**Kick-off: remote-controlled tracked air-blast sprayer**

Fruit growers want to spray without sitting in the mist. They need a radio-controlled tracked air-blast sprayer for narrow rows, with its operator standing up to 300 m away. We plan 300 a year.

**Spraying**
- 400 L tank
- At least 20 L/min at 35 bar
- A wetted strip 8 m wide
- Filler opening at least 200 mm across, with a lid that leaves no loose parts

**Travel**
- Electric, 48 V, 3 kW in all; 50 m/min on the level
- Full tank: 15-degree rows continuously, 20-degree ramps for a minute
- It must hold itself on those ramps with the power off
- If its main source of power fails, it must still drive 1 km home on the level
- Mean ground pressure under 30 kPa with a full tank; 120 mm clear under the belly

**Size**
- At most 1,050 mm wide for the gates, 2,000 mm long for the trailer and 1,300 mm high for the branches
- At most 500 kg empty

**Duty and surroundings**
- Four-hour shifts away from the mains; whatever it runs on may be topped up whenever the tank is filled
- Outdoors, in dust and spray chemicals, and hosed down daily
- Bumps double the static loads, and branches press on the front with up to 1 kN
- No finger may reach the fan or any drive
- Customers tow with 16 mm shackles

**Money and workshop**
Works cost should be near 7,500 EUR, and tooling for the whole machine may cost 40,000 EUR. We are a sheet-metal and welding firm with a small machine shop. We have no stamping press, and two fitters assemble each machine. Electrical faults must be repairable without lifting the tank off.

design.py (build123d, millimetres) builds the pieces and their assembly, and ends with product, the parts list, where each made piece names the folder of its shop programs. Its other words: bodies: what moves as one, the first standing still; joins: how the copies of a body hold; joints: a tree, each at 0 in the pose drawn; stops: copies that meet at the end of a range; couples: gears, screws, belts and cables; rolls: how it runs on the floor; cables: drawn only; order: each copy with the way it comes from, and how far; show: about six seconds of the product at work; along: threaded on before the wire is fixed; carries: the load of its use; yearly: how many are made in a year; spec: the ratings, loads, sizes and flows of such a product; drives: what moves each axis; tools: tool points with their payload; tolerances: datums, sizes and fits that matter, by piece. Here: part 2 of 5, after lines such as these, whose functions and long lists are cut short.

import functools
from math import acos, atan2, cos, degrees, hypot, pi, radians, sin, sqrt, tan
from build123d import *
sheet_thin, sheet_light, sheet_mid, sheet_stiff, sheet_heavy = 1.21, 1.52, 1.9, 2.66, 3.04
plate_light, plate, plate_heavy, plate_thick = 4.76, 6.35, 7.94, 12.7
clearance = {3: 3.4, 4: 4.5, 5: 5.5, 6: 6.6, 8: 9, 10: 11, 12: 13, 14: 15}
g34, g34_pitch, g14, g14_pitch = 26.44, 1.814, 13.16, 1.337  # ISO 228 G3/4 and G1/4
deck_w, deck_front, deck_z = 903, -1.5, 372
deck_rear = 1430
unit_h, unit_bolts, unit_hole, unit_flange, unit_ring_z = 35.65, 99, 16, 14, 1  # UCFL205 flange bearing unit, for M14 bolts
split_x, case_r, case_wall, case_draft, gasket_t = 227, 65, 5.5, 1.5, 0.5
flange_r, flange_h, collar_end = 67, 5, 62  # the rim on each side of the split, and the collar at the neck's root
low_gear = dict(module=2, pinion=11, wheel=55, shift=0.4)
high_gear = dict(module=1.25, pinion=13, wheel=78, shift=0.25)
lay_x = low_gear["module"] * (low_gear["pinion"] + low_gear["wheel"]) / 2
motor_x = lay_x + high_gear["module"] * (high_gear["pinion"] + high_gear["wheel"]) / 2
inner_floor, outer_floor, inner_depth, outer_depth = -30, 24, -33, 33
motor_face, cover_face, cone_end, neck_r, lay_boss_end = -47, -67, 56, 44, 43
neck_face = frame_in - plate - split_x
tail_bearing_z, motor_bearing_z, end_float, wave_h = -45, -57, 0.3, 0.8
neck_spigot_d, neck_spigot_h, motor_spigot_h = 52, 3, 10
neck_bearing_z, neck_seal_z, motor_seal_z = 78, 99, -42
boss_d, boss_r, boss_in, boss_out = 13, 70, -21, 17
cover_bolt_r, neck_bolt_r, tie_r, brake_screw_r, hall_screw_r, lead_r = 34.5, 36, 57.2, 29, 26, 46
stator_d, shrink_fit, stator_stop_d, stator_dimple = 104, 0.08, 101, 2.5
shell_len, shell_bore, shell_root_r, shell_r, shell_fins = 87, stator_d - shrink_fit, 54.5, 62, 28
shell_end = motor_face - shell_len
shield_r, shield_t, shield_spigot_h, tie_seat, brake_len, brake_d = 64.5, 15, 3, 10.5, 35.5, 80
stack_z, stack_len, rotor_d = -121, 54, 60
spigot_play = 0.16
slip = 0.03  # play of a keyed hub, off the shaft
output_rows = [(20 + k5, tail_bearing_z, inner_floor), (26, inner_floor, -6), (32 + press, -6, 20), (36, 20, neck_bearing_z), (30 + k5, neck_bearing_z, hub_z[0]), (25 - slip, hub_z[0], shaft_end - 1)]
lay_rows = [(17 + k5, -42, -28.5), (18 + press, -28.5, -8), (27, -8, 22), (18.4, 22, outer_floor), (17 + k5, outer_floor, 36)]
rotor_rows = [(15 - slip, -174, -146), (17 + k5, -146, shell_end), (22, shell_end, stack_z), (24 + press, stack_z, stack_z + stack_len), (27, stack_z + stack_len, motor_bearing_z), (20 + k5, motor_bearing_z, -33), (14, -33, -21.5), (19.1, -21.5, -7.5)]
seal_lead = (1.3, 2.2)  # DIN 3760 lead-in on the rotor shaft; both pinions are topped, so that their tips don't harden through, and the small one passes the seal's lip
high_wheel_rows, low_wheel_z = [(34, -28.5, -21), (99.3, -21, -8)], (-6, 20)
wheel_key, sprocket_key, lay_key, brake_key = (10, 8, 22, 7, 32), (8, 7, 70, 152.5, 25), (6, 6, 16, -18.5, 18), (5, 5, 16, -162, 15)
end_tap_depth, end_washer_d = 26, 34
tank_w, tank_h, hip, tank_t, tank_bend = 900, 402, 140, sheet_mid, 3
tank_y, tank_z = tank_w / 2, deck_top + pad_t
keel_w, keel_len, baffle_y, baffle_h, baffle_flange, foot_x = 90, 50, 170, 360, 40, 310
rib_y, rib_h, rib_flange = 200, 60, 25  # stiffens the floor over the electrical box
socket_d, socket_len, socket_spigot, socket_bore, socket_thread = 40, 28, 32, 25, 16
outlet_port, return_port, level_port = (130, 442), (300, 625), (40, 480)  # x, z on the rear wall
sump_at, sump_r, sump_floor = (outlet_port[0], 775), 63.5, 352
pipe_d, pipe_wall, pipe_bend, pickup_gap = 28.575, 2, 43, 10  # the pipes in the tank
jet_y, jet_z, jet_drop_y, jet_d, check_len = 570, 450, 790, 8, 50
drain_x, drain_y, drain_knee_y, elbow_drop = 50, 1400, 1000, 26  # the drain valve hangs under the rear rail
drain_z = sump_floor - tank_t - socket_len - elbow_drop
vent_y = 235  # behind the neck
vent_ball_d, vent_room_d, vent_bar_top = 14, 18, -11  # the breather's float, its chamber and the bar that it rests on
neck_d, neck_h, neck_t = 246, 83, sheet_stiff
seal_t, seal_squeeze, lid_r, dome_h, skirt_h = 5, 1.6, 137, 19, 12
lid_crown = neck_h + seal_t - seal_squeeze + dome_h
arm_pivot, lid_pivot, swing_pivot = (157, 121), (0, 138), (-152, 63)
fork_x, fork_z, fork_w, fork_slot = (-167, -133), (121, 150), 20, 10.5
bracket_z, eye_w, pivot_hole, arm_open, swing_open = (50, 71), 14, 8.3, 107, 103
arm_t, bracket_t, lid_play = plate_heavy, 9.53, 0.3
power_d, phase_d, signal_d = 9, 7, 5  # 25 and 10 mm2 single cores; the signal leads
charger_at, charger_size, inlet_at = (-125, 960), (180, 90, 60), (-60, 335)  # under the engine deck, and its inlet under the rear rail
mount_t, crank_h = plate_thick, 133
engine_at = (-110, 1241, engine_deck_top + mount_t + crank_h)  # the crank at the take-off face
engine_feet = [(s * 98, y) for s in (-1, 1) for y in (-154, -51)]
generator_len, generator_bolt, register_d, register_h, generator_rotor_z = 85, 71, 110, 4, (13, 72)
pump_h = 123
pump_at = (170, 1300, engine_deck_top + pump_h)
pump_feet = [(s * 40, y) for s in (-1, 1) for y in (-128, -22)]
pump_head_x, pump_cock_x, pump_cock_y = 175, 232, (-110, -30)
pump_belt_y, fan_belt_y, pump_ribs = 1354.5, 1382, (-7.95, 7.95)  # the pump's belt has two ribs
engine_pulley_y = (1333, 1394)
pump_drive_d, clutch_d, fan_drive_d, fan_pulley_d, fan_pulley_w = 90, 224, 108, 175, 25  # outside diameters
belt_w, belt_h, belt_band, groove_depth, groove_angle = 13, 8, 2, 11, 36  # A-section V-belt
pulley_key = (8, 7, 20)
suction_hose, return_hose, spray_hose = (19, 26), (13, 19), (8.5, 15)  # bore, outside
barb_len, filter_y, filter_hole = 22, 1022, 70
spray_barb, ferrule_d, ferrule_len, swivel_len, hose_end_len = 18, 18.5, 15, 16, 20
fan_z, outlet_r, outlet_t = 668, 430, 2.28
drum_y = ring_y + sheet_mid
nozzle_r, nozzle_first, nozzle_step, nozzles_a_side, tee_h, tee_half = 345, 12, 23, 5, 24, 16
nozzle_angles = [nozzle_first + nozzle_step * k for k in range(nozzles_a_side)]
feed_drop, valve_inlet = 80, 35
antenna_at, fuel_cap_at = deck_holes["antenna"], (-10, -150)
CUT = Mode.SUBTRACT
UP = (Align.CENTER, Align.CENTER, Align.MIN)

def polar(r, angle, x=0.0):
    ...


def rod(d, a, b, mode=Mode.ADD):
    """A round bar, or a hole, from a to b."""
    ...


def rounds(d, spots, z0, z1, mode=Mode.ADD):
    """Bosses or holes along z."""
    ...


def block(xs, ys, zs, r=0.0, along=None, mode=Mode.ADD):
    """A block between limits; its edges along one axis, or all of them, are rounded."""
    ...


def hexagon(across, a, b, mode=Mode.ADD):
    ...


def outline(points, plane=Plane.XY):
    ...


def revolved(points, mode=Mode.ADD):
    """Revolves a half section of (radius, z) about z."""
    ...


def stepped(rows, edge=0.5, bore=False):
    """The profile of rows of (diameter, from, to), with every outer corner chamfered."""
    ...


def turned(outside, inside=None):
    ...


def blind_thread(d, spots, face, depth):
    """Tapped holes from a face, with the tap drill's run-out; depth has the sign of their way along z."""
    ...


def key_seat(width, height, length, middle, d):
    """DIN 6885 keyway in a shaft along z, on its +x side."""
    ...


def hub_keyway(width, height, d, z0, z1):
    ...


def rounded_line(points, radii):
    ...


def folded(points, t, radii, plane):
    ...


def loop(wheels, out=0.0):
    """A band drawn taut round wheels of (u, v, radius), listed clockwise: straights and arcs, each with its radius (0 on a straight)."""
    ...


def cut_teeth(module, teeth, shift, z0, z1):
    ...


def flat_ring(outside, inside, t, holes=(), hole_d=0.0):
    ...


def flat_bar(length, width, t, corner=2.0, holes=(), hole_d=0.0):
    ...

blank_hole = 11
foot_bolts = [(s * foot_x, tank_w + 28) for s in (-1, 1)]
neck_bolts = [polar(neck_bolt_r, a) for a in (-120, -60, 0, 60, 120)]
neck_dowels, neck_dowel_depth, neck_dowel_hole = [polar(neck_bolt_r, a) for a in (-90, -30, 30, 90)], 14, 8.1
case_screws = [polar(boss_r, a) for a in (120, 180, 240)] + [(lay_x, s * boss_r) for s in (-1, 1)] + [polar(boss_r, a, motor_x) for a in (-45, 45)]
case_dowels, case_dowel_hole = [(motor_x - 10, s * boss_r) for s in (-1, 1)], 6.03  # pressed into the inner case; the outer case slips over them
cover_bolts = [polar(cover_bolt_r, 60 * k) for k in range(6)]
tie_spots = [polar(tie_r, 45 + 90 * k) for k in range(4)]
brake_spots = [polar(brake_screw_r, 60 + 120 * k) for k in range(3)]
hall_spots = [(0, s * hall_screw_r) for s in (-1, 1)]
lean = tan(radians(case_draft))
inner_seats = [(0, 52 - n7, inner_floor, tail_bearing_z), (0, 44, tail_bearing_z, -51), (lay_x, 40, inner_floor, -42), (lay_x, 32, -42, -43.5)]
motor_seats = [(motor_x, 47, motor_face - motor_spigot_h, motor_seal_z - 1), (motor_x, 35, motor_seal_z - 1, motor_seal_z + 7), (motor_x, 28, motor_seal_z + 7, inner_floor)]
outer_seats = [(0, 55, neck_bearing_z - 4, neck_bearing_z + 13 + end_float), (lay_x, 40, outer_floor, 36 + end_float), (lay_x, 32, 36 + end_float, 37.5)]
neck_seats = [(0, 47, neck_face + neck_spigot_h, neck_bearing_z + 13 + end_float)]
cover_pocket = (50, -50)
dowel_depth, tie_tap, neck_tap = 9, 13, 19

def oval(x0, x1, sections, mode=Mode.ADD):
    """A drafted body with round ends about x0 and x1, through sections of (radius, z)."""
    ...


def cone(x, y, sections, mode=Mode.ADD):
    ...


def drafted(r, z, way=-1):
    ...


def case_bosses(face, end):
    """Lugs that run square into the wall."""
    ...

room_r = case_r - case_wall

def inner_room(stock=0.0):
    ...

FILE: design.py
def inner_casting(stock=0.0):
    """The inner case before its seats and holes; stock stands on the faces that are milled."""
    spigot, room = motor_face - motor_spigot_h, inner_room(stock)
    with BuildPart() as p:
        oval(0, motor_x, [(flange_r, stock), drafted(flange_r, 1 - flange_h), drafted(case_r, -flange_h), drafted(case_r, inner_depth)])
        oval(lay_x, motor_x, [drafted(case_r - 0.2, inner_depth), drafted(case_r - 0.2, motor_face)])
        if stock:
            cone(motor_x, 0, [drafted(case_r - 0.5, motor_face), drafted(case_r - 0.5, motor_face - stock)])
        cone(0, 0, [drafted(case_r - 0.1, inner_depth), (case_r - 6, inner_depth - 12), (neck_r + 2, cover_face + 7), (neck_r - stock / 10, cover_face - stock)])
        cone(motor_x, 0, [((shell_bore - spigot_play) / 2 + 1.2 * stock, motor_face), ((shell_bore - spigot_play) / 2 + 0.8 * stock, spigot - stock)])
        case_bosses(stock, boss_in)
        add(room, mode=CUT)
        cone(0, 0, [(cover_pocket[0] / 2 + stock / 18, cover_face - stock), (cover_pocket[0] / 2 - 1, cover_pocket[1])], CUT)
    return p.part


def cut_seats(seats):
    for x, d, mouth, floor in seats:
        rounds(d, [(x, 0)], mouth, floor, CUT)
        if round(d) in (40, 47, 52):  # lead-in for a bearing or seal
            cone(x, 0, [(d / 2 + 0.5, mouth), (d / 2, mouth + 0.5 * (floor - mouth) / abs(floor - mouth))], CUT)


def make_inner_case():
    casting = inner_casting()
    with BuildPart() as p:
        add(casting)
        cut_seats(inner_seats + motor_seats)
        blind_thread(6, case_screws, 0, -15)
        rounds(6, case_dowels, 0, -dowel_depth, CUT)
        blind_thread(8, cover_bolts, cover_face, 14)
        blind_thread(5, [(motor_x + x, y) for x, y in tie_spots], motor_face, tie_tap)
    return p.part


def outer_room(stock=0.0):
    with BuildPart() as p:
        oval(0, motor_x, [(room_r + stock * lean, gasket_t - stock), drafted(room_r, outer_floor - 2.5), (room_r - 3.2, outer_floor)])
        cone(0, 0, [(34, outer_floor), (31, outer_floor + 4), (28.5, neck_bearing_z - 4)])
    return p.part


def outer_casting(stock=0.0):
    face, tip, room = gasket_t - stock, neck_face + neck_spigot_h, outer_room(stock)
    with BuildPart() as p:
        oval(0, motor_x, [(flange_r, face), drafted(flange_r, flange_h - 1), drafted(case_r, flange_h), drafted(case_r, outer_depth - 4), (case_r - 5, outer_depth)])
        cone(0, 0, [drafted(case_r - 0.3, outer_depth - 5), (case_r - 2, outer_depth + 1), (neck_r + 5, cone_end - 4), (neck_r + 2.8, cone_end),
                    (neck_r + 2.6, collar_end), (neck_r + 1, collar_end + 1), (neck_r, neck_face + stock)])
        cone(0, 0, [(neck_spigot_d / 2 + 1.2 * stock, neck_face), (neck_spigot_d / 2 + 0.8 * stock, tip + stock)])
        cone(lay_x, 0, [(29, outer_depth), (26, lay_boss_end)])
        cone(motor_x + 20, 0, [(13, outer_depth), (12, outer_depth + 2 + stock)])
        case_bosses(face, boss_out + stock)
        add(room, mode=CUT)
    return p.part


oil_plug = (motor_x + 20, 0, outer_depth + 2)


def make_outer_case():
    casting = outer_casting()
    with BuildPart() as p:
        add(casting)
        cut_seats(outer_seats + neck_seats)
        rounds(clearance[6], case_screws, 0, boss_out, CUT)
        rounds(case_dowel_hole, case_dowels, 0, gasket_t + dowel_depth, CUT)
        blind_thread(8, neck_bolts, neck_face, -neck_tap)
        rounds(8, neck_dowels, neck_face - neck_dowel_depth, neck_face, CUT)
        rounds(10, [oil_plug[:2]], outer_floor, oil_plug[2], CUT)
    return p.part


def make_case_gasket():
    with BuildPart() as p:
        with BuildSketch():
            with Locations((motor_x / 2, 0)):
                SlotCenterToCenter(motor_x, 2 * flange_r)
                SlotCenterToCenter(motor_x, 2 * room_r, mode=CUT)
            with Locations(*case_screws, *case_dowels):
                Circle(boss_d / 2)
                Circle(clearance[6] / 2, mode=CUT)
        extrude(amount=gasket_t)
    return p.part


def make_case_cover():
    return flat_ring(2 * neck_r - 1, 0, sheet_heavy, cover_bolts, clearance[8])


def make_cover_gasket():
    return flat_ring(2 * neck_r - 1, cover_pocket[0], gasket_t, cover_bolts, clearance[8])


def make_output_shaft():
    with BuildPart() as p:
        turned(stepped(output_rows))
        key_seat(*wheel_key)
        key_seat(*sprocket_key)
        blind_thread(10, [(0, 0)], output_rows[-1][2], -end_tap_depth)
    return p.part


def make_layshaft():
    with BuildPart() as p:
        turned(stepped(lay_rows))
        cut_teeth(low_gear["module"], low_gear["pinion"], low_gear["shift"], *lay_rows[2][1:])
        key_seat(*lay_key)
    return p.part


def rotor_profile(rows):
    """The seal's land ends in a long cone."""
    r, end = rows[5][0] / 2, rows[5][2]
    lead = {(r, end - 0.5): (r, end - seal_lead[1]), (r - 0.5, end): (r - seal_lead[0], end)}
    return [lead.get(point, point) for point in stepped(rows)]


def make_rotor_shaft():
    with BuildPart() as p:
        turned(rotor_profile(rotor_rows))
        cut_teeth(high_gear["module"], high_gear["pinion"], high_gear["shift"], *rotor_rows[-1][1:])
        key_seat(*brake_key)
    return p.part


low_wheel_rows = [(low_gear["module"] * (low_gear["wheel"] + 2 - 2 * low_gear["shift"]), *low_wheel_z)]


def gear_wheel(rows, gear, key):
    z0, z1 = rows[0][1], rows[-1][2]
    with BuildPart() as p:
        turned(stepped(rows), stepped([(key[4], z0, z1)], 0.5, True))
        cut_teeth(gear["module"], gear["wheel"], -gear["shift"], *rows[-1][1:])
        hub_keyway(*key[:2], key[4], z0, z1)
    return p.part


def make_output_wheel():
    return gear_wheel(low_wheel_rows, low_gear, wheel_key)


def make_lay_wheel():
    return gear_wheel(high_wheel_rows, high_gear, lay_key)


def shell_section():
    """Seven fins to a quarter, with a wider groove between the quarters for each tie screw; the rearmost fin is wide enough for the stator's screw."""
    points, per = [], shell_fins // 4
    for quarter in range(4):
        for k in range(per):
            middle = 90 * quarter + (k - (per - 1) / 2) * 12.4
            wider = 0 if middle else 3.5
            points += [polar(r, middle + a + wider * a / abs(a)) for r, a in ((shell_root_r, -2.6), (shell_r - 0.6, -1.9), (shell_r, -1.2), (shell_r, 1.2), (shell_r - 0.6, 1.9), (shell_root_r, 2.6))]
    return points


# The stator is shrunk in against a shoulder. A set screw stands in a dimple of its stack: it clocks the stator and holds it when the shell is hot.
stator_stop, stator_screw_z = stack_z + stack_len - shell_end, stack_z + stack_len / 2 - shell_end
shell_rows = [(shell_bore, 0, stator_stop), (stator_stop_d, stator_stop, shell_len - motor_spigot_h - 0.5), (shell_bore, shell_len - motor_spigot_h - 0.5, shell_len)]


def make_motor_shell():
    with BuildPart() as p:
        extrude(outline(shell_section()), shell_len, dir=(0, 0, 1))
        revolved([(0, 0), *stepped(shell_rows, 0.5, True), (0, shell_len)], CUT)
        rod(5, (0, 0, stator_screw_z), (shell_r + 1, 0, stator_screw_z), CUT)
    return p.part


# The end shield's z = 0 lies on the shell's end.
cap_r, shield_flange_t = 62.7, 2
shield_rows = [(2 * cap_r - 0.4, -shield_t, -shield_flange_t), (2 * shield_r, -shield_flange_t, 0), (shell_bore - spigot_play, 0, shield_spigot_h)]
shield_bore_rows = [(30, -shield_t, -12 - wave_h), (40, -12 - wave_h, shield_spigot_h)]
# The cap's O-ring lies between the flange and the tie screws' pockets, so that these open into the sealed room only.
cap_ring, ring_groove_z = (122, 2.5), (-8, -4.5)
ring_groove = [(cap_r - 0.2, ring_groove_z[0]), (cap_ring[0] / 2, ring_groove_z[0]), (cap_ring[0] / 2, ring_groove_z[1]), (cap_r - 0.2, ring_groove_z[1])]
phase_spots = [polar(lead_r, a) for a in (30, 0, -30)]
shield_leads = [(x, y, phase_d + 2) for x, y in phase_spots] + [(-lead_r, 0, signal_d + 2)]
rim_screw_z, rim_tap, rim_ways = -11.5, 7, [Vector(*polar(1, a)) for a in (110, 250)]  # the screws through the cap's rim
rim_planes = [Plane(way * (cap_r - 0.2) + Vector(0, 0, rim_screw_z), x_dir=(0, 0, 1), z_dir=way) for way in rim_ways]


def make_end_shield():
    with BuildPart() as p:
        turned(stepped(shield_rows), stepped(shield_bore_rows, 0.5, True))
        revolved(ring_groove, CUT)
        rounds(clearance[5], tie_spots, -shield_t, 0, CUT)
        for x, y in tie_spots:
            with BuildSketch(Plane.XY.offset(-tie_seat)):
                SlotCenterPoint((1.15 * x, 1.15 * y), (x, y), 9.525)
            extrude(amount=-shield_t, mode=CUT)
        rounds(4, brake_spots, -shield_t, shield_spigot_h, CUT)
        blind_thread(3, hall_spots, shield_spigot_h, -7)
        with Locations(*rim_planes):
            blind_thread(3, [(0, 0)], 0, -rim_tap)
        for x, y, d in shield_leads:
            rounds(d, [(x, y)], -shield_t, shield_spigot_h, CUT)
    return p.part


# A spun piece is its mandrel: the line of its inside from the axis outward, and the radii at its corners.
cap_line = ([(0, 0), (cap_r - 5.2, 0), (cap_r - 0.2, 21), (cap_r + 0.3, brake_len + shield_t - shield_flange_t - 0.5)], [4, 10])
cap_rim_z = brake_len + shield_t + rim_screw_z
release_spots = [(0, s * 27) for s in (-1, 1)]  # the brake's hand-release screws, each behind a plug
side_plug_way = Vector(*polar(1, 122))  # a third plug shuts the hole through which the brake's air gap is gauged
side_plug_at = side_plug_way * (cap_r - 0.1) + Vector(0, 0, 28.5)


def spun(line, t):
    revolve(folded(line[0][::-1], t, line[1][::-1], Plane.XZ), Axis.Z)


def make_motor_cap():
    with BuildPart() as p:
        spun(cap_line, sheet_light)
        rounds(clearance[4], brake_spots, -sheet_light, 0, CUT)
        for x, y, d in shield_leads:
            rounds(d + 1, [(x, y)], -sheet_light, 0, CUT)
        rounds(blank_hole, release_spots, -sheet_light, 0, CUT)
        rod(blank_hole, side_plug_at - side_plug_way, side_plug_at + side_plug_way * 2, CUT)
        for way in rim_ways:
            rod(clearance[3], (0, 0, cap_rim_z), way * (shield_r + 1) + Vector(0, 0, cap_rim_z), CUT)
    return p.part


def make_stator():
    """Twelve wound teeth; the end windings stand 8 out of the stack."""
    with BuildPart() as p:
        rounds(stator_d, [(0, 0)], 0, stack_len)
        rounds(rotor_d + 1, [(0, 0)], 0, stack_len, CUT)
        coil = Solid.make_box(16, 14, stack_len + 16, Plane((33, -7, -8)))
        coil = coil.fillet(5, coil.edges().filter_by(Axis.X))
        add([Rot(0, 0, 30 * k) * coil for k in range(12)])
        rod(5.1, (stator_d / 2 - stator_dimple, 0, stack_len / 2), (stator_d / 2, 0, stack_len / 2), CUT)
    return p.part


def make_rotor():
    with BuildPart() as p:
        turned(stepped([(rotor_d, 0, stack_len)]), stepped([(24, 0, stack_len)], 0.5, True))
    return p.part


def make_hall_board():
    with BuildPart() as p:
        add(flat_ring(61, 43, 1.6, hall_spots, clearance[3]))
        block((-lead_r - 5, -28), (-6, 6), (0, 1.6))
        with PolarLocations(27, 3, 150, 90):
            Box(2, 4, 8, align=UP)
    return p.part


def make_brake_body():
    """Coil, springs and plates; z = 0 is its back. The disc turns in the room near its mounting face; two captive screws draw the armature off it for towing."""
    with BuildPart() as p:
        turned(stepped([(brake_d - 8, 0, 3), (brake_d, 3, 22), (brake_d - 3, 22, 31), (brake_d, 31, brake_len)]), [(13, 0), (13, 24), (24, 24), (24, 31), (13, 31), (13, brake_len)])
        block((-lead_r - 5, 2 - brake_d / 2), (-7, 7), (10, 20))  # terminal block
        rounds(clearance[4], brake_spots, 0, brake_len, CUT)
        rounds(blank_hole + 3, release_spots, 0, 2, CUT)
        for spot in release_spots:
            hexagon(5, (*spot, 2), (*spot, 6), CUT)
    return p.part


def make_brake_disc():
    with BuildPart() as p:
        turned([(12.8, 12), (12.8, 24.2), (23.5, 24.2), (23.5, 30.8), (12.8, 30.8), (12.8, 34)], stepped([(15, 12, 34)], 0.5, True))
        hub_keyway(*brake_key[:2], 15, 12, 34)
    return p.part


# ================================================================ tank: origin in the middle of its underside
half = tank_w / 2
hip_len = hip * sqrt(2)
hip_start = (tank_bend + tank_t) * tan(radians(22.5)) + 0.1  # where the hip's flat begins
ports = [outlet_port, return_port, level_port]


def hip_plane(out):
    """On a hip's outer face, with y up the slope; out is the way its wall looks."""
    out = Vector(out)
    return Plane(out * half + Vector(0, 0, tank_h), x_dir=Vector(0, 0, 1).cross(out), z_dir=out + Vector(0, 0, 1))


def trim_hip(out, low, high):
    """Cuts a hip's sides back to the half widths low and high."""
    for s in (-1, 1):
        waste = [(s * low, hip_start), (s * (half + 5), hip_start), (s * (half + 5), hip_len + 1), (s * high, hip_len + 1), (s * high, hip_len)]
        extrude(outline(waste, hip_plane(out)), 2 * tank_t, both=True, mode=CUT)


def make_tank_wrap():
    """Floor, front and rear wall and their hips in one sheet."""
    side = [(half, 0), (half, tank_h), (half - hip, tank_h + hip)]
    with BuildPart() as p:
        extrude(folded([(-y, z) for y, z in side[::-1]] + side, tank_t, tank_bend, Plane.YZ), half, both=True)
        for s in (-1, 1):
            trim_hip((0, s, 0), half, half - hip)
        for x, z in ports:
            rod(socket_spigot + 0.3, (x, half - 5, z - tank_z), (x, half, z - tank_z), CUT)
        rounds(2 * (sump_r + tank_t) + 0.2, [(sump_at[0], sump_at[1] - tank_y)], 0, tank_t, CUT)
    return p.part


def make_tank_side():
    """The right side; it stands between the wrap's walls."""
    inside, under = half - tank_t, half - tank_t * sqrt(2)
    low = under - hip_start / sqrt(2)
    with BuildPart() as p:
        extrude(folded([(half, tank_t), (half, tank_h), (half - hip, tank_h + hip)], tank_t, tank_bend, Plane.XZ), inside, both=True)
        fillet(p.edges().filter_by(Axis.X).group_by(Axis.Z)[0], tank_bend)
        for s in (-1, 1):
            relief = [(s * inside, tank_h - hip_start - 2), (s * half, tank_h - hip_start - 2), (s * half, tank_h + 9), (s * low, tank_h + 9), (s * low, tank_h - hip_start)]
            extrude(outline(relief, Plane.YZ.offset(half)), 12, both=True, mode=CUT)
        trim_hip((1, 0, 0), low, under - hip)
    return p.part


def make_tank_top():
    with BuildPart() as p:
        with BuildSketch():
            Rectangle(tank_w - 2 * hip + 1, tank_w - 2 * hip + 1)
            Circle(neck_d / 2 + 0.1, mode=CUT)
            with Locations((0, vent_y)):
                Circle(socket_spigot / 2 + 0.15, mode=CUT)
        extrude(amount=tank_t)
    return p.part


def make_baffle():
    """Damps the surge. It is welded to the floor and both sides, and a flange stiffens its top; the notches let the tank drain and the agitator's pipe through."""
    with BuildPart() as p:
        extrude(folded([(0, 0), (baffle_h, 0), (baffle_h, baffle_flange)], tank_t, tank_bend, Plane.YZ), half - tank_t, both=True)
        with BuildSketch():
            with Locations((tank_t - half, 0), (0, 0), (half - tank_t, 0)):
                Circle(50)
            with Locations((0, baffle_h / 2 + 20)), GridLocations(210, 1, 4, 1):
                Circle(60)
            SlotCenterPoint((return_port[0], 0), (return_port[0], jet_z - tank_z - tank_t), pipe_d + 0.15)
        extrude(amount=tank_t, mode=CUT)
    return p.part


def make_floor_rib():
    """Welded to the floor and both sides. Under 400 L the floor sags 0.5 between the rails, and stays clear of the electrical box; the notches let it drain."""
    with BuildPart() as p:
        extrude(folded([(0, 0), (rib_h, 0), (rib_h, rib_flange)], tank_t, tank_bend, Plane.YZ), half - tank_t, both=True)
        rounds(30, [(s * x, 0) for s in (-1, 1) for x in (half / 3, half - tank_t)], 0, tank_t, CUT)
    return p.part


sump_line = ([(0, 0), (sump_r - 1.5, 0), (sump_r, tank_z + tank_t - sump_floor)], [10])


def make_sump():
    """Hangs in the tank's floor; the pump draws from it, and the drain leaves its bottom."""
    with BuildPart() as p:
        spun(sump_line, tank_t)
        rounds(socket_spigot + 0.3, [(0, 0)], -tank_t, 0, CUT)
    return p.part


inner_wall_y = tank_w - tank_t
pipe_runs = {
    "Pickup pipe": [(outlet_port[0], inner_wall_y, outlet_port[1]), (*sump_at, outlet_port[1]), (*sump_at, sump_floor + pickup_gap)],
    "Agitator pipe": [(return_port[0], y, z) for y, z in ((inner_wall_y, return_port[1]), (jet_drop_y, return_port[1]), (jet_drop_y, jet_z), (jet_y, jet_z))],
}


def make_pickup_pipe():
    return hose((pipe_d - 2 * pipe_wall, pipe_d), pipe_runs["Pickup pipe"], pipe_bend)


def make_agitator_pipe():
    """Leads the pump's bypass down to the floor and through the baffle to the jet."""
    return hose((pipe_d - 2 * pipe_wall, pipe_d), pipe_runs["Agitator pipe"], pipe_bend)


def hanger(z, width, hole, t):
    """Welded under the rear rail; its origin is on the axis of the fitting that it carries, z above the ground."""
    below = width / 2 - 2
    with BuildPart() as p:
        with BuildSketch() as s:
            with Locations((0, -below)):
                Rectangle(width, deck_z - z + below, align=(Align.CENTER, Align.MIN))
            fillet(s.vertices().group_by(Axis.Y)[0], 20)
            Circle(hole / 2, mode=CUT)
        extrude(amount=t)
    return p.part


def make_drain_bracket():
    return hanger(drain_z, 60, 27, sheet_heavy)


def make_inlet_bracket():
    return hanger(inlet_at[1], 70, 40 + socket_play, sheet_mid)


def make_keel():
    """A shoe under the tank's front edge; it ends ahead of the electrical box."""
    return flat_bar(keel_w, keel_len, sheet_heavy)


def make_tank_foot():
    """Its origin is where the tank's rear wall would meet the engine deck."""
    with BuildPart() as p:
        extrude(folded([(0, 60), (0, 0), (46, 0)], sheet_heavy, 4, Plane.YZ), 25, both=True)
        rounds(clearance[10], [(0, foot_bolts[0][1] - tank_w)], 0, sheet_heavy, CUT)
    return p.part


socket_rows = [(socket_spigot, -tank_t, 0), (socket_d, 0, socket_len)]


def make_tank_socket():
    """Weld-on socket, ISO 228 G3/4."""
    thread = socket_len - socket_thread
    with BuildPart() as p:
        turned(stepped(socket_rows), [(socket_bore / 2, -tank_t), (socket_bore / 2, thread), (g34 / 2, thread), (g34 / 2, socket_len)])
    return p.part


# ================================================================ manway: flat pieces are drawn in x and height above the tank's top
def make_neck():
    return flat_ring(neck_d, neck_d - 2 * neck_t, neck_h + tank_t)


lid_line = ([(0, 0), (64, 0), (112, dome_h), (lid_r, dome_h), (lid_r, dome_h + skirt_h)], [150, 10, 4])


def make_lid():
    with BuildPart() as p:
        spun(lid_line, sheet_mid)
    return p.part


seal_ring = (neck_d + 15, neck_d - 17)


def make_lid_seal():
    return flat_ring(*seal_ring, seal_t)


def make_lid_pad():
    return flat_ring(38, 0, sheet_heavy)


def cheek(width, below, above, corner, t):
    """A lug round a pivot at its origin."""
    with BuildPart() as p:
        with BuildSketch() as s:
            with Locations((0, -below)):
                Rectangle(width, below + above, align=(Align.CENTER, Align.MIN))
            fillet(s.vertices().group_by(Axis.Y)[-1], corner)
            Circle(pivot_hole / 2, mode=CUT)
        extrude(amount=t)
    return p.part


def make_lid_cheek():
    """Tapers to a round top about its pivot."""
    foot = lid_crown + sheet_mid + sheet_heavy - lid_pivot[1]
    side = [(12.5, foot), (12.5, -10), (10.5, 11.5)]
    with BuildPart() as p:
        with BuildSketch() as s:
            Polygon(*side, *[(-x, z) for x, z in side[::-1]], align=None)
            fillet(s.vertices().group_by(Axis.Y)[-1], 11)
            Circle(pivot_hole / 2, mode=CUT)
        extrude(amount=sheet_heavy)
    return p.part


def make_hinge_cheek():
    return cheek(24, 27, 10, 4, sheet_heavy)


def make_clamp_cheek():
    return cheek(21, -swing_pivot[0] - sqrt((neck_d / 2) ** 2 - (eye_w / 2 + 0.2) ** 2), 12, 4, plate_light)

def make_hinge_bracket():
    """Its top stops the arm's tail past upright."""
    x, top = arm_pivot[0], arm_pivot[1] - 15
    with BuildPart() as p:
        with BuildSketch() as s:
            Polygon((neck_d / 2, bracket_z[0]), (x + 12, bracket_z[0]), (x + 12, top), (x - 12, top), (x - 12, bracket_z[1]), (neck_d / 2, bracket_z[1]), align=None)
            fillet(s.vertices().sort_by_distance((x + 12, bracket_z[0]))[0], 10)
            fillet(s.vertices().sort_by_distance((x - 12, bracket_z[1]))[0], 3)
        extrude(amount=bracket_t)
    return p.part


def make_arm():
    x, z = arm_pivot
    with BuildPart() as p:
        with BuildSketch() as s:
            with BuildLine():
                ThreePointArc((fork_x[1], fork_z[1]), (0, lid_pivot[1] + 18.5), (x + 11, z + 15))
                Line((x + 11, z + 15), (x + 11, z - 14.5))
                ThreePointArc((x + 11, z - 14.5), (0, lid_pivot[1] - 11), (fork_x[1], fork_z[0] + 1))
                Line((fork_x[1], fork_z[0] + 1), (fork_x[1], fork_z[1]))
            make_face()
            fillet(s.vertices().sort_by_distance((x + 11, z - 14.5))[0], 11)
            with Locations(arm_pivot, lid_pivot):
                Circle(pivot_hole / 2, mode=CUT)
        extrude(amount=arm_t)
    return p.part


def make_arm_fork():
    """Takes the swing bolt, whose axis is its origin."""
    xs = [x - swing_pivot[0] for x in fork_x]
    with BuildPart() as p:
        with BuildSketch():
            with Locations((xs[0], 0)):
                Rectangle(xs[1] - xs[0], fork_w, align=(Align.MIN, Align.CENTER))
            SlotCenterPoint((xs[0], 0), (0, 0), fork_slot, mode=CUT)
        extrude(amount=fork_z[1] - fork_z[0])
    return p.part


swing_len, swing_thread, swing_hole = 112, 38, 8.2
swing_take_up = 2  # under the fork: the knob takes up the play of the three pivots before the shoulder seats
swing_shoulder = fork_z[0] - swing_pivot[1] - swing_take_up
knob_h, knob_lift, knob_pin = 42, 4.5, (3, 18)  # a pin across the bolt's plain end stops the knob after three turns
knob_pin_z = fork_z[1] - swing_pivot[1] + knob_h + knob_lift + knob_pin[0] / 2
swing_profile = [(7, -10), (10, -7), (10, 7), (6.5, 10.5), (6.5, swing_shoulder), (5, swing_shoulder), (5, swing_len - 1), (4, swing_len), (4, knob_pin_z + 3.5), (3.5, knob_pin_z + 4)]


def make_swing_bolt():
    """The fork lands on its shoulder once the seal is squeezed, so the knob can't bend arm or lid."""
    with BuildPart() as p:
        turned(swing_profile)
        for s in (-1, 1):
            block((-11, 11), sorted((s * eye_w / 2, s * 11)), (-11, 11), mode=CUT)
        rod(swing_hole, (0, -eye_w, 0), (0, eye_w, 0), CUT)
        rod(knob_pin[0], (0, -5, knob_pin_z), (0, 5, knob_pin_z), CUT)
    return p.part


def make_star_knob():
    with BuildPart() as p:
        revolved([(0, 18), (31, 18), (33.5, 20), (33.5, 35), (29, 39), (16, knob_h), (0, knob_h)])
        with PolarLocations(41, 6, 30):
            Cylinder(14, 50, align=UP, mode=CUT)
        rounds(28, [(0, 0)], 0, 18)
        rounds(10, [(0, 0)], 0, knob_h, CUT)
    return p.part


# ================================================================ fittings and hoses, along z from the face that they seat on
def g34_stub(bore):
    hexagon(32, (0, 0, 0), (0, 0, 8))
    rounds(g34, [(0, 0)], -13, 0)
    if bore:
        rounds(bore, [(0, 0)], -13, 8, CUT)


def make_drain_plug():
    with BuildPart() as p:
        g34_stub(0)
    return p.part


def make_breather():
    """Air passes round the float; on a slope the liquid lifts it into the cone."""
    r = vent_room_d / 2
    with BuildPart() as p:
        g34_stub(8)
        revolved([(4, 8), (17, 8), (17, 18), (12, 22), (0, 22), (0, 15), (4, 15)])
        rod(5.5, (-17, 0, 12), (17, 0, 12), CUT)
        revolved([(0, -13), (r, -13), (r, 2), (4, 7), (0, 7)], CUT)
        block((-r - 1, r + 1), (-1.5, 1.5), (-13, vent_bar_top))
    return p.part


def make_breather_ball():
    """Hollow, and drawn solid"""
    with BuildPart() as p:
        Sphere(vent_ball_d / 2)
    return p.part


def make_level_switch():
    with BuildPart() as p:
        g34_stub(0)
        rounds(8, [(0, 0)], -45, 14)
        rounds(18, [(0, 0)], -85, -45)
    return p.part


def make_hose_tail():
    with BuildPart() as p:
        g34_stub(0)
        rounds(return_hose[0], [(0, 0)], 8, 8 + barb_len)
        rounds(return_hose[0] - 3, [(0, 0)], -13, 8 + barb_len, CUT)
    return p.part


def make_check_valve():
    """G3/4, female inlet to male outlet. It keeps the tank from emptying through the return hose; its poppet is left off"""
    with BuildPart() as p:
        g34_stub(0)
        turned(stepped([(36, 8, check_len - 16)], 2))
        hexagon(32, (0, 0, check_len - 16), (0, 0, check_len))
        rounds(17, [(0, 0)], -13, check_len, CUT)
        rounds(g34, [(0, 0)], check_len - 14, check_len, CUT)
    return p.part


def make_agitator_jet():
    """A jet in a venturi, which draws in three times its own flow through the windows."""
    r = jet_d / 2
    with BuildPart() as p:
        g34_stub(0)
        revolved([(0, 8), (14, 8), (14, 45), (11, 55), (16, 105), (14, 105), (8, 55), (11, 45), (11, 16), (r + 2.5, 16), (r + 1.5, 28), (0, 28)])
        revolved([(0, -13), (9, -13), (9, 4), (r, 14), (r, 28), (0, 28)], CUT)
        block((-15, 15), (-7, 7), (29, 43), mode=CUT)
    return p.part


elbow_reach, drain_tail_len = 18, 16


def make_drain_elbow():
    """Its barb looks along x."""
    with BuildPart() as p:
        g34_stub(0)
        rounds(28, [(0, 0)], 8, elbow_drop + 15)
        rod(26, (0, 0, elbow_drop), (elbow_reach, 0, elbow_drop))
        rod(suction_hose[0], (0, 0, elbow_drop), (elbow_reach + barb_len, 0, elbow_drop))
        rounds(19, [(0, 0)], -13, elbow_drop + 9, CUT)
        rod(suction_hose[0] - 3, (0, 0, elbow_drop), (elbow_reach + barb_len, 0, elbow_drop), CUT)
    return p.part


def make_drain_tail():
    with BuildPart() as p:
        hexagon(32, (0, 0, 0), (0, 0, drain_tail_len))
        rounds(suction_hose[0], [(0, 0)], drain_tail_len, drain_tail_len + barb_len)
        rounds(g34, [(0, 0)], 0, 12, CUT)
        rounds(suction_hose[0] - 3, [(0, 0)], 0, drain_tail_len + barb_len, CUT)
    return p.part


valve_len, valve_ball_z = 62, 28


def make_ball_valve():
    """G3/4, male to female; the stem stands along y."""
    with BuildPart() as p:
        g34_stub(0)
        turned(stepped([(40, 8, 46)], 3))
        hexagon(32, (0, 0, 46), (0, 0, valve_len))
        rod(16, (0, 0, valve_ball_z), (0, 30, valve_ball_z))
        with Locations((0, 0, valve_ball_z)):
            Sphere(15.1, mode=CUT)
        rod(9.1, (0, 0, valve_ball_z), (0, 30, valve_ball_z), CUT)
        rounds(17, [(0, 0)], -13, valve_len, CUT)
        rounds(g34, [(0, 0)], valve_len - 14, valve_len, CUT)
    return p.part


def make_valve_ball():
    """Ball, stem and lever, open."""
    with BuildPart() as p:
        Sphere(15)
        rod(9, (0, 0, 0), (0, 38, 0))
        block((-6, 6), (31, 34), (-12, 14))
        block((-6, 6), (34, 44), (8, 14))
        block((-8, 8), (41, 46), (12, 52), 2)
        rounds(17, [(0, 0)], -15, 15, CUT)
    return p.part


filter_z = filter_y - tank_w - socket_len - valve_len  # from the valve's end to the bowl's axis


def make_filter():
    """Angle strainer: the bowl hangs along -y, through the deck; the outlet looks along -x."""
    c = filter_z
    with BuildPart() as p:
        g34_stub(0)
        rounds(30, [(0, 0)], 8, c)
        rod(54, (0, 24, c), (0, -40, c))
        rod(62, (0, -56, c), (0, -72, c))
        rod(50, (0, -40, c), (0, -140, c))
        rod(28, (0, 0, c), (-38, 0, c))
        rod(suction_hose[0], (0, 0, c), (-38 - barb_len, 0, c))
        rod(42, (0, 18, c), (0, -134, c), CUT)
        rounds(17, [(0, 0)], -13, c, CUT)
        rod(suction_hose[0] - 3, (0, 0, c), (-38 - barb_len, 0, c), CUT)
    return p.part


def hose(size, points, radius):
    """A hose or pipe along corners of the product, drawn from its first point."""
    points = [Vector(*q) - Vector(*points[0]) for q in points]
    with BuildPart() as p:
        with BuildSketch(Plane(points[0], z_dir=points[1])):
            Circle(size[1] / 2)
            Circle(size[0] / 2, mode=CUT)
        sweep(path=Wire(rounded_line(points, [radius] * len(points))))
    return p.part


def make_hose_clip(d):
    with BuildPart() as p:
        rounds(d + 1.4, [(0, 0)], -4.5, 4.5)
        block((-9, 9), (d / 2, d / 2 + 8), (-4.5, 4.5), 2, Axis.X)
        rounds(d, [(0, 0)], -4.5, 4.5, CUT)
    return p.part


def on_pump(x, y, z):
    return pump_at[0] + x, pump_at[1] + y, pump_at[2] + z


pump_suction, pump_return = (pump_head_x, -155, outlet_port[1] - pump_at[2]), (pump_head_x, -150, return_port[1] - pump_at[2])
pump_outlets = [(pump_cock_x, y, 62) for y in pump_cock_y]
last_tee = Vector(*polar(nozzle_r, 90 - nozzle_angles[-1]))
feed_way = Vector(*polar(1, -nozzle_angles[-1]))
valve_spot = last_tee + feed_way * feed_drop  # x, z from the fan's axis
valve_tops = [(s * valve_spot.X, deck_rear - valve_inlet, fan_z + valve_spot.Y + 26) for s in (-1, 1)]
tail_y = tank_w + socket_len + check_len + 8
drain_knee = Vector(drain_x, drain_knee_y, drain_z)
drain_way = (drain_knee - Vector(*sump_at, drain_z)).normalized()
hose_runs = {
    "Suction hose": [(outlet_port[0] + 38, filter_y, outlet_port[1]), (on_pump(*pump_suction)[0], filter_y, outlet_port[1]), on_pump(*pump_suction)],
    "Return hose": [(return_port[0], tail_y, return_port[1]), (return_port[0], tail_y + 45, return_port[1]), on_pump(pump_head_x, pump_return[1] - 45, pump_return[2]), on_pump(*pump_return)],
    "Drain hose": [tuple(Vector(*sump_at, drain_z) + drain_way * elbow_reach), tuple(drain_knee), (drain_x, drain_y - drain_tail_len, drain_z)],
    **{name: [(*a[:2], a[2] + hose_end_len), (*a[:2], z), (*b[:2], z), (*b[:2], b[2] + hose_end_len)]
       for name, a, b, z in (("Left hose", on_pump(*pump_outlets[0]), valve_tops[0], 800), ("Right hose", on_pump(*pump_outlets[1]), valve_tops[1], 700))},
}


def make_suction_hose():
    return hose(suction_hose, hose_runs["Suction hose"], 72)


def make_return_hose():
    return hose(return_hose, hose_runs["Return hose"], 70)


def make_drain_hose():
    return hose(suction_hose, hose_runs["Drain hose"], 200)


def make_left_hose():
    return hose(spray_hose, hose_runs["Left hose"], 65)


def make_right_hose():
    return hose(spray_hose, hose_runs["Right hose"], 65)


valve_tail = 16  # from the outlet plate's front face to the foot of the valve's outlet thread
elbow_tail, elbow_stem = 10, 23  # from the feed elbow's shoulder to the end of its M16 thread, and to its seat
feed_pipe_len, feed_len = drum_y - elbow_stem + 12 - deck_rear - valve_tail, feed_drop - 2 * tee_half


def make_feed_hose():
    """Straight along z, from the feed elbow to the lowest tee."""
    return flat_ring(*spray_hose[::-1], feed_len)


def make_ferrule():
    """As crimped."""
    return flat_ring(ferrule_d, spray_hose[1], ferrule_len)


def make_hose_end():
    """Barb with a G1/4 swivel nut."""
    with BuildPart() as p:
        hexagon(19, (0, 0, 0), (0, 0, swivel_len))
        rounds(14, [(0, 0)], swivel_len, hose_end_len)
        rounds(spray_hose[0], [(0, 0)], hose_end_len, hose_end_len + spray_barb)
        rounds(g14, [(0, 0)], 0, 12, CUT)
        rounds(6, [(0, 0)], 0, hose_end_len + spray_barb, CUT)
    return p.part


def make_feed_pipe():
    """Crosses the outlet slot from a section valve to its feed elbow, with a G1/4 swivel nut at each end."""
    with BuildPart() as p:
        rounds(12, [(0, 0)], 0, feed_pipe_len)
        for end, way in ((0, 1), (feed_pipe_len, -1)):
            hexagon(19, (0, 0, end), (0, 0, end + way * swivel_len))
            rounds(g14, [(0, 0)], end, end + way * 12, CUT)
        rounds(8, [(0, 0)], 0, feed_pipe_len, CUT)
    return p.part


def link_run():
    """Two neighbouring tees lie in the xy plane, the first at the origin along x."""
    leg = nozzle_r * tan(radians(nozzle_step / 2))
    return [(tee_half, 0, 0), (leg, 0, 0), (*polar(leg - tee_half, nozzle_step, leg), 0)]


def make_link_hose():
    return hose(spray_hose, link_run(), 140)


def nozzle_holder(barbs, flats=19, stem=12, tail=0):
    """Brass tee or elbow; its G1/4 stem points down through the plate at z = 0."""
    with BuildPart() as p:
        hexagon(flats, (0, 0, 0), (0, 0, 7))
        rounds(g14, [(0, 0)], -stem, 0)
        if tail:
            rounds(16, [(0, 0)], -tail, 0)
        rounds(14, [(0, 0)], 7, tee_h)
        rod(17, (-tee_half if -1 in barbs else -9, 0, tee_h), (tee_half, 0, tee_h))
        for s in barbs:
            rod(spray_hose[0], (0, 0, tee_h), (s * (tee_half + spray_barb), 0, tee_h))
        for s in barbs:
            rod(6, (-s * 3, 0, tee_h), (s * (tee_half + spray_barb), 0, tee_h), CUT)
        rounds(5, [(0, 0)], -stem, tee_h, CUT)
    return p.part


def make_nozzle_tee():
    return nozzle_holder((1, -1))


def make_nozzle_elbow():
    return nozzle_holder((1,))


def make_feed_elbow():
    """A bulkhead elbow: its own lock nut holds it in the plate, so the feed pipe's swivel nut draws up on the seat alone."""
    return nozzle_holder((1,), 22, elbow_stem, elbow_tail)


def make_nozzle():
    """Swivel nozzle with a 1.0 mm ceramic tip that sprays along x."""
    z = 48
    with BuildPart() as p:
        hexagon(19, (0, 0, 0), (0, 0, 14))
        rounds(13, [(0, 0)], 14, z)
        rod(18, (-10, 0, z), (12, 0, z))
        rod(12, (0, 0, z), (24, 0, z))
        hexagon(17, (22, 0, z), (31, 0, z))
        rod(14, (31, 0, z), (38, 0, z))
        rounds(g14, [(0, 0)], 0, 12, CUT)
        rounds(6, [(0, 0)], 0, z, CUT)
        rod(7, (-4, 0, z), (36, 0, z), CUT)
        rod(1, (0, 0, z), (38, 0, z), CUT)
    return p.part


def make_section_valve():
    """Bulkhead solenoid valve: the body lies under z = 0, the inlet looks along y and the coil along -y."""
    z = -valve_inlet
    with BuildPart() as p:
        block((-17, 17), (-17, 17), (z - 17, 0), 4, Axis.Z)
        rod(30, (0, -17, z), (0, -52, z))
        rod(16, (0, 0, z), (0, 26, z))
        rod(g14, (0, 0, z), (0, 26 + 12, z))
        rounds(16, [(0, 0)], 0, valve_tail)
        rounds(g14, [(0, 0)], 0, valve_tail + 12)
        rod(6, (0, -4, z), (0, 26 + 12, z), CUT)
        rounds(5, [(0, 0)], z, valve_tail + 12, CUT)
    return p.part


# ================================================================ power unit: engine and pump have their origin on the crank, at the pulley side
generator_spots = [(a * generator_bolt, b * generator_bolt) for a in (-1, 1) for b in (-1, 1)]
cylinder_plane = Plane((0, -95, 0), x_dir=(0, 1, 0), z_dir=(-cos(radians(25)), 0, sin(radians(25))))
crank_shoulder, crank_end = engine_pulley_y[0] - engine_at[1], engine_pulley_y[1] - engine_at[1] - 1


def make_engine_block():
    with BuildPart() as p:
        block((-100, 100), (-190, 0), (-118, 100), 42, Axis.Y)
        block((-116, 116), (-170, -35), (-crank_h, -108), 10, Axis.Z)
        with Locations(cylinder_plane):
            Cylinder(56, 240, align=UP)
            with Locations(*[(0, 0, 124 + 14 * k) for k in range(8)]):
                Box(140, 136, 5, align=UP)
            with Locations((0, 0, 236)):
                Box(128, 120, 36, align=UP)
            with Locations((0, 0, 272)):
                Box(96, 90, 24, align=UP)
        rod(26, (90, -40, -70), (122, -40, -48))
        rod(register_d - slip, (0, 0, 0), (0, register_h, 0))  # centres the generator
        rod(30.1, (0, -170, 0), (0, register_h, 0), CUT)
        rod(121, (0, -120.05, 0), (0, -69.95, 0), CUT)
        rounds(10, engine_feet, -crank_h, -crank_h + 20, CUT)
        for x, z in generator_spots:
            rod(8, (x, -20, z), (x, 0, z), CUT)
    return p.part


def make_engine_shroud():
    """Blower housing with the recoil starter."""
    with BuildPart() as p:
        rod(252, (0, -190, 0), (0, -258, 0))
        block((-230, 0), (-258, -190), (0, 126), 30, Axis.Y)
        rod(190, (0, -258, 0), (0, -296, 0))
        fillet(p.edges().group_by(Axis.Y)[0], 14)
        with Locations(Plane.XZ.offset(296)), PolarLocations(56, 16):
            Box(40, 7, 10, mode=CUT)
    return p.part


def make_fuel_tank():
    with BuildPart() as p:
        block((-130, 125), (-262, -25), (126, 272), 28)
        block((-60, 60), (-160, -60), (100, 130))
        rounds(66, [fuel_cap_at], 270, 296)
    return p.part


def make_air_cleaner():
    with BuildPart() as p:
        block((-296, -150), (-290, -175), (150, 266), 20)
        rounds(40, [(-180, -225)], 126, 152)
    return p.part


muffler_x, muffler_y, muffler_z, tailpipe_at = (-296, -160), (-150, -2), (196, 280), (-60, 222)


def make_muffler():
    with BuildPart() as p:
        block(muffler_x, muffler_y, muffler_z, 24)
        rod(30, *[cylinder_plane.from_local_coords((30, y, 254)) for y in (-60, -112)])
        rod(28, (-280, *tailpipe_at), (-338, *tailpipe_at))
        rod(24, (-270, *tailpipe_at), (-338, *tailpipe_at), CUT)
    return p.part


def make_muffler_shield():
    """Stands off the muffler toward fuel tank, air cleaner, hood and hand."""
    around = lambda gap, rear, foot: ((muffler_x[0] - gap, muffler_x[1] + gap), (muffler_y[0] - gap, muffler_y[1] + rear), (muffler_z[0] - foot, muffler_z[1] + gap))
    with BuildPart() as p:
        block(*around(9, 0, 0))
        block(*around(8, 1, 1), mode=CUT)
        rounds(10, [(sum(muffler_x) / 2, y) for y in (-110, -40)], muffler_z[1], muffler_z[1] + 8)
        rod(34, (muffler_x[0], *tailpipe_at), (muffler_x[0] - 9, *tailpipe_at), CUT)
    return p.part


crank_keys = [(*pulley_key, 45, 30), (*pulley_key[:2], 40, (crank_shoulder + crank_end) / 2, 25)]


def make_crankshaft():
    """Along z."""
    with BuildPart() as p:
        turned(stepped([(30, -169, -120), (120, -120, -70), (30, -70, register_h + 1), (36, register_h + 1, generator_rotor_z[0]),
                        (30 - slip, generator_rotor_z[0], crank_shoulder - 0.5), (25 - slip, crank_shoulder - 0.5, crank_end)]))
        for key in crank_keys:
            key_seat(*key)
        rounds(10, [(0, 0)], crank_end - end_tap_depth, crank_end, CUT)
    return p.part


def make_generator_housing():
    with BuildPart() as p:
        turned(stepped([(222, 0, generator_len)], 4), [(register_d / 2, 0), (register_d / 2, register_h + 0.5), (23, register_h + 0.5), (23, 12), (71, 12), (71, 73), (23, 73), (23, generator_len)])
        with PolarLocations(113, 24, 7.5):
            Box(8, 4, generator_len - 8, align=UP)
        with Locations((0, 0, generator_len)), PolarLocations(66, 12):
            Box(44, 10, 8, mode=CUT)
        rounds(clearance[8], generator_spots, 0, generator_len, CUT)
    return p.part


def make_generator_rotor():
    """The pulley's end bolt clamps its hub against the crankshaft's collar."""
    front, rear = generator_rotor_z
    with BuildPart() as p:
        turned(stepped([(140, front, rear), (44, rear, crank_shoulder)]), stepped([(30, front, crank_shoulder)], 0.5, True))
        hub_keyway(*pulley_key[:2], 30, front, crank_shoulder)
    return p.part


def groove(d, z):
    """Half section of an A groove in a rim of diameter d, rising in z."""
    foot = belt_w / 2 - groove_depth * tan(radians(groove_angle / 2))
    return [(d / 2, z - belt_w / 2), (d / 2 - groove_depth, z - foot), (d / 2 - groove_depth, z + foot), (d / 2, z + belt_w / 2)]


def pulley(rows, grooves):
    z0, z1 = rows[0][1], rows[-1][2]
    with BuildPart() as p:
        turned(stepped(rows), stepped([(25, z0, z1)], 0.5, True))
        for d, z in grooves:
            revolved(groove(d, z), CUT)
        hub_keyway(*pulley_key[:2], 25, z0, z1)
    return p.part


pump_rim_y = (pump_belt_y - 17, pump_belt_y + 17)
engine_pulley_rows = [(pump_drive_d, 0, pump_rim_y[1] - engine_pulley_y[0]), (fan_drive_d, pump_rim_y[1] - engine_pulley_y[0], engine_pulley_y[1] - engine_pulley_y[0])]
engine_grooves = [(pump_drive_d, pump_belt_y + y - engine_pulley_y[0]) for y in pump_ribs] + [(fan_drive_d, fan_belt_y - engine_pulley_y[0])]
fan_pulley_y = deck_rear - unit_h - fan_pulley_w
fan_pulley_rows = [(44, 0, 3.5), (fan_pulley_d, 3.5, fan_pulley_w - 2), (44, fan_pulley_w - 2, fan_pulley_w)]
fan_grooves = [(fan_pulley_d, fan_belt_y - fan_pulley_y)]


def make_engine_pulley():
    return pulley(engine_pulley_rows, engine_grooves)


def make_fan_pulley():
    return pulley(fan_pulley_rows, fan_grooves)


def v_belt(drive_d, x, z, driven_d, ribs=(0,)):
    """In the xz plane about the engine's crank, to a pulley at x, z. A band ties several ribs together."""
    wheels = [(0, 0, drive_d / 2), (x - engine_at[0], z - engine_at[2], driven_d / 2)]
    foot = belt_w / 2 - belt_h * tan(radians(groove_angle / 2))
    corners = [(u, y + v) for y in ribs for u, v in ((0, -belt_w / 2), (-belt_h, -foot), (-belt_h, foot), (0, belt_w / 2))]
    if len(ribs) > 1:
        corners += [(belt_band, corners[-1][1]), (belt_band, corners[0][1])]
    with BuildPart() as p:
        path = Wire([Plane.XZ * edge for edge, _ in loop(wheels)])
        start = Plane.XZ * loop(wheels)[0][0]
        section = Plane(start @ 0, x_dir=start @ 0, z_dir=start % 0)
        sweep(outline(corners, section), path)
    return p.part


def make_fan_belt():
    return v_belt(fan_drive_d, 0, fan_z, fan_pulley_d)


def make_pump_belt():
    return v_belt(pump_drive_d, pump_at[0], pump_at[2], clutch_d, pump_ribs)


clutch_spots = [polar(28, a) for a in (45, 135, 225, 315)]
clutch_key, pump_shoulder, pump_shaft_end = (*pulley_key, 52, 25), 31.5, 73


chamber_at, gauge_at, regulator_at = (pump_head_x, -38, 62), (200, -92, 54), (pump_head_x, -125, pump_return[2] + 45)
head_sockets = [(16, chamber_at), (10, gauge_at), (16, regulator_at)]


def make_pump_case():
    with BuildPart() as p:
        block((-70, 85), (-150, 0), (-75, 66), 30, Axis.Y)
        block((-55, 55), (-142, -8), (-pump_h, -70), 8, Axis.Z)
        for k in range(7):
            block((-74, 70), (-137 + 20 * k, -133 + 20 * k), (-20, 74), 26, Axis.Y)
        rod(84, (0, -160, 0), (0, 0, 0))
        for y in (-115, -75, -35):
            rod(30, (80, y, 0), (138, y, 0))
        block((80, 138), (-140, -10), (-44, -32))
        rounds(26, [(30, -75)], 60, 86)
        rod(28.1, (0, -145, 0), (0, 0, 0), CUT)
        rod(45, (0, -125.05, 0), (0, -24.95, 0), CUT)
        rounds(8, pump_feet, -pump_h, -pump_h + 18, CUT)
        for x, z in clutch_spots:
            rod(6, (x, -14, z), (x, 0, z), CUT)
    return p.part


def make_pump_head():
    """Valve head with the suction elbow, the regulator's column and two outlets."""
    x, low, high = pump_head_x, pump_suction[2], pump_return[2]
    with BuildPart() as p:
        block((138, 212), (-148, -2), (-50, 46), 12)
        for y in (-115, -75, -35):
            hexagon(26, (210, y, -14), (222, y, -14))
        rod(32, (x, -75, -45), (x, -75, low - 16))
        rod(28, (x, -75, low), pump_suction)
        rod(suction_hose[0], pump_suction, (x, pump_suction[1] - barb_len, low))
        rod(34, (x, -125, 40), (x, -125, high + 45))
        rod(22, (x, -125, high), pump_return)
        rod(return_hose[0], pump_return, (x, pump_return[1] - barb_len, high))
        rounds(30, [chamber_at[:2]], 40, chamber_at[2])
        rounds(20, [gauge_at[:2]], 30, gauge_at[2])
        for a, y, z in pump_outlets:
            rod(20, (200, y, 26), (a + 11, y, 26))
            rod(16, (a, y, 26), (a, y, z))
            rod(g14, (a, y, z), (a, y, z + 12))
        ways = [(16, (x, pump_suction[1] - barb_len, low), (x, -68, low)), (14, (x, -75, low), (x, -75, 26)), (18, (x, -135, 26), (x, -20, 26)),
                (12, (x, -125, 26), regulator_at), (10, (x, -125, high), (x, pump_return[1] - barb_len, high)),
                (4, (x, gauge_at[1], 26), (gauge_at[0] + 3, gauge_at[1], 26)), (3, (*gauge_at[:2], 26), gauge_at)]
        for a, y, z in pump_outlets:
            ways += [(8, (x, y, 26), (a + 4, y, 26)), (6, (a, y, 26), (a, y, z + 12))]
        for way in ways:
            rod(*way, CUT)
        for d, (a, y, z) in head_sockets:
            rounds(d, [(a, y)], z - 12, z, CUT)
        rounds(8, [chamber_at[:2]], 26, chamber_at[2], CUT)
    return p.part


def make_air_chamber():
    with BuildPart() as p:
        Cylinder(34, 112, align=UP)
        fillet(p.edges().sort_by(Axis.Z)[-1], 24)
        rounds(16, [(0, 0)], -10, 0)
        with Locations((0, 0, 3)):
            Cylinder(31, 88, align=UP, mode=CUT)
        rounds(8, [(0, 0)], -10, 4, CUT)
    return p.part


def make_regulator_knob():
    """Its poppet keeps the way back to the tank shut up to the set pressure."""
    with BuildPart() as p:
        turned(stepped([(12, -62, -53), (7, -53, -10), (16, -10, 0), (22, 0, 22), (52, 22, 38)], 1))
        with Locations((0, 0, 22)), PolarLocations(30, 8):
            Cylinder(7, 16, align=UP, mode=CUT)
    return p.part


def make_gauge():
    with BuildPart() as p:
        rounds(10, [(0, 0)], -10, 22)
        hexagon(14, (0, 0, 0), (0, 0, 8))
        rod(40, (-10, 0, 38), (10, 0, 38))
        rod(36, (8, 0, 38), (10, 0, 38), CUT)
    return p.part


def make_pump_shaft():
    with BuildPart() as p:
        turned(stepped([(28, -144, -125), (44, -125, -25), (28, -25, pump_shoulder), (25 - slip, pump_shoulder, pump_shaft_end)]))
        key_seat(*clutch_key)
        rounds(10, [(0, 0)], pump_shaft_end - end_tap_depth, pump_shaft_end, CUT)
    return p.part


def make_clutch_coil():
    with BuildPart() as p:
        turned(stepped([(112, 0, 29.8)]), [(16, 0), (16, 4), (38, 4), (38, 29.8)])
        rounds(clearance[6], clutch_spots, 0, 4, CUT)
    return p.part


def make_clutch_pulley():
    """Pulley and armature, engaged."""
    (front, rear), end = (y - pump_at[1] for y in pump_rim_y), pump_shaft_end + 1
    with BuildPart() as p:
        turned(stepped([(116, pump_shoulder, front), (clutch_d, front, rear), (110, rear, end)]), stepped([(25, pump_shoulder, end)], 0.5, True))
        revolved([(58, front + 4), (96, front + 4), (98, rear), (58, rear)], CUT)
        for y in pump_ribs:
            revolved(groove(clutch_d, pump_belt_y + y - pump_at[1]), CUT)
        hub_keyway(*pulley_key[:2], 25, pump_shoulder, end)
    return p.part


cup_r, cup_h, cup_flange_r, cup_bore = 60, 26.5, 110, 34
cup_t = 0.91  # with its coat, it leaves the clutch's coil clear of the pulley
cup_line = ([(0, 0), (cup_r, 0), (cup_r + 1, cup_h), (cup_flange_r, cup_h)], [3, 6])
cup_lead_at = Vector(-cup_r - 0.5, 0, 11)


def make_clutch_shield():
    """Clamped under the clutch's coil, it slides with the pump. Its flange laps the belt guard's opening at 5.6, too narrow for a finger."""
    with BuildPart() as p:
        spun(cup_line, cup_t)
        rounds(cup_bore, [(0, 0)], -cup_t, 0, CUT)
        rounds(clearance[6], clutch_spots, -cup_t, 0, CUT)
        rod(signal_d + 3, cup_lead_at + Vector(1, 0, 0), cup_lead_at - Vector(2, 0, 0), CUT)
    return p.part


def make_engine_mount():
    """Lifts the generator off the deck."""
    return flat_ring(38, 13, mount_t)
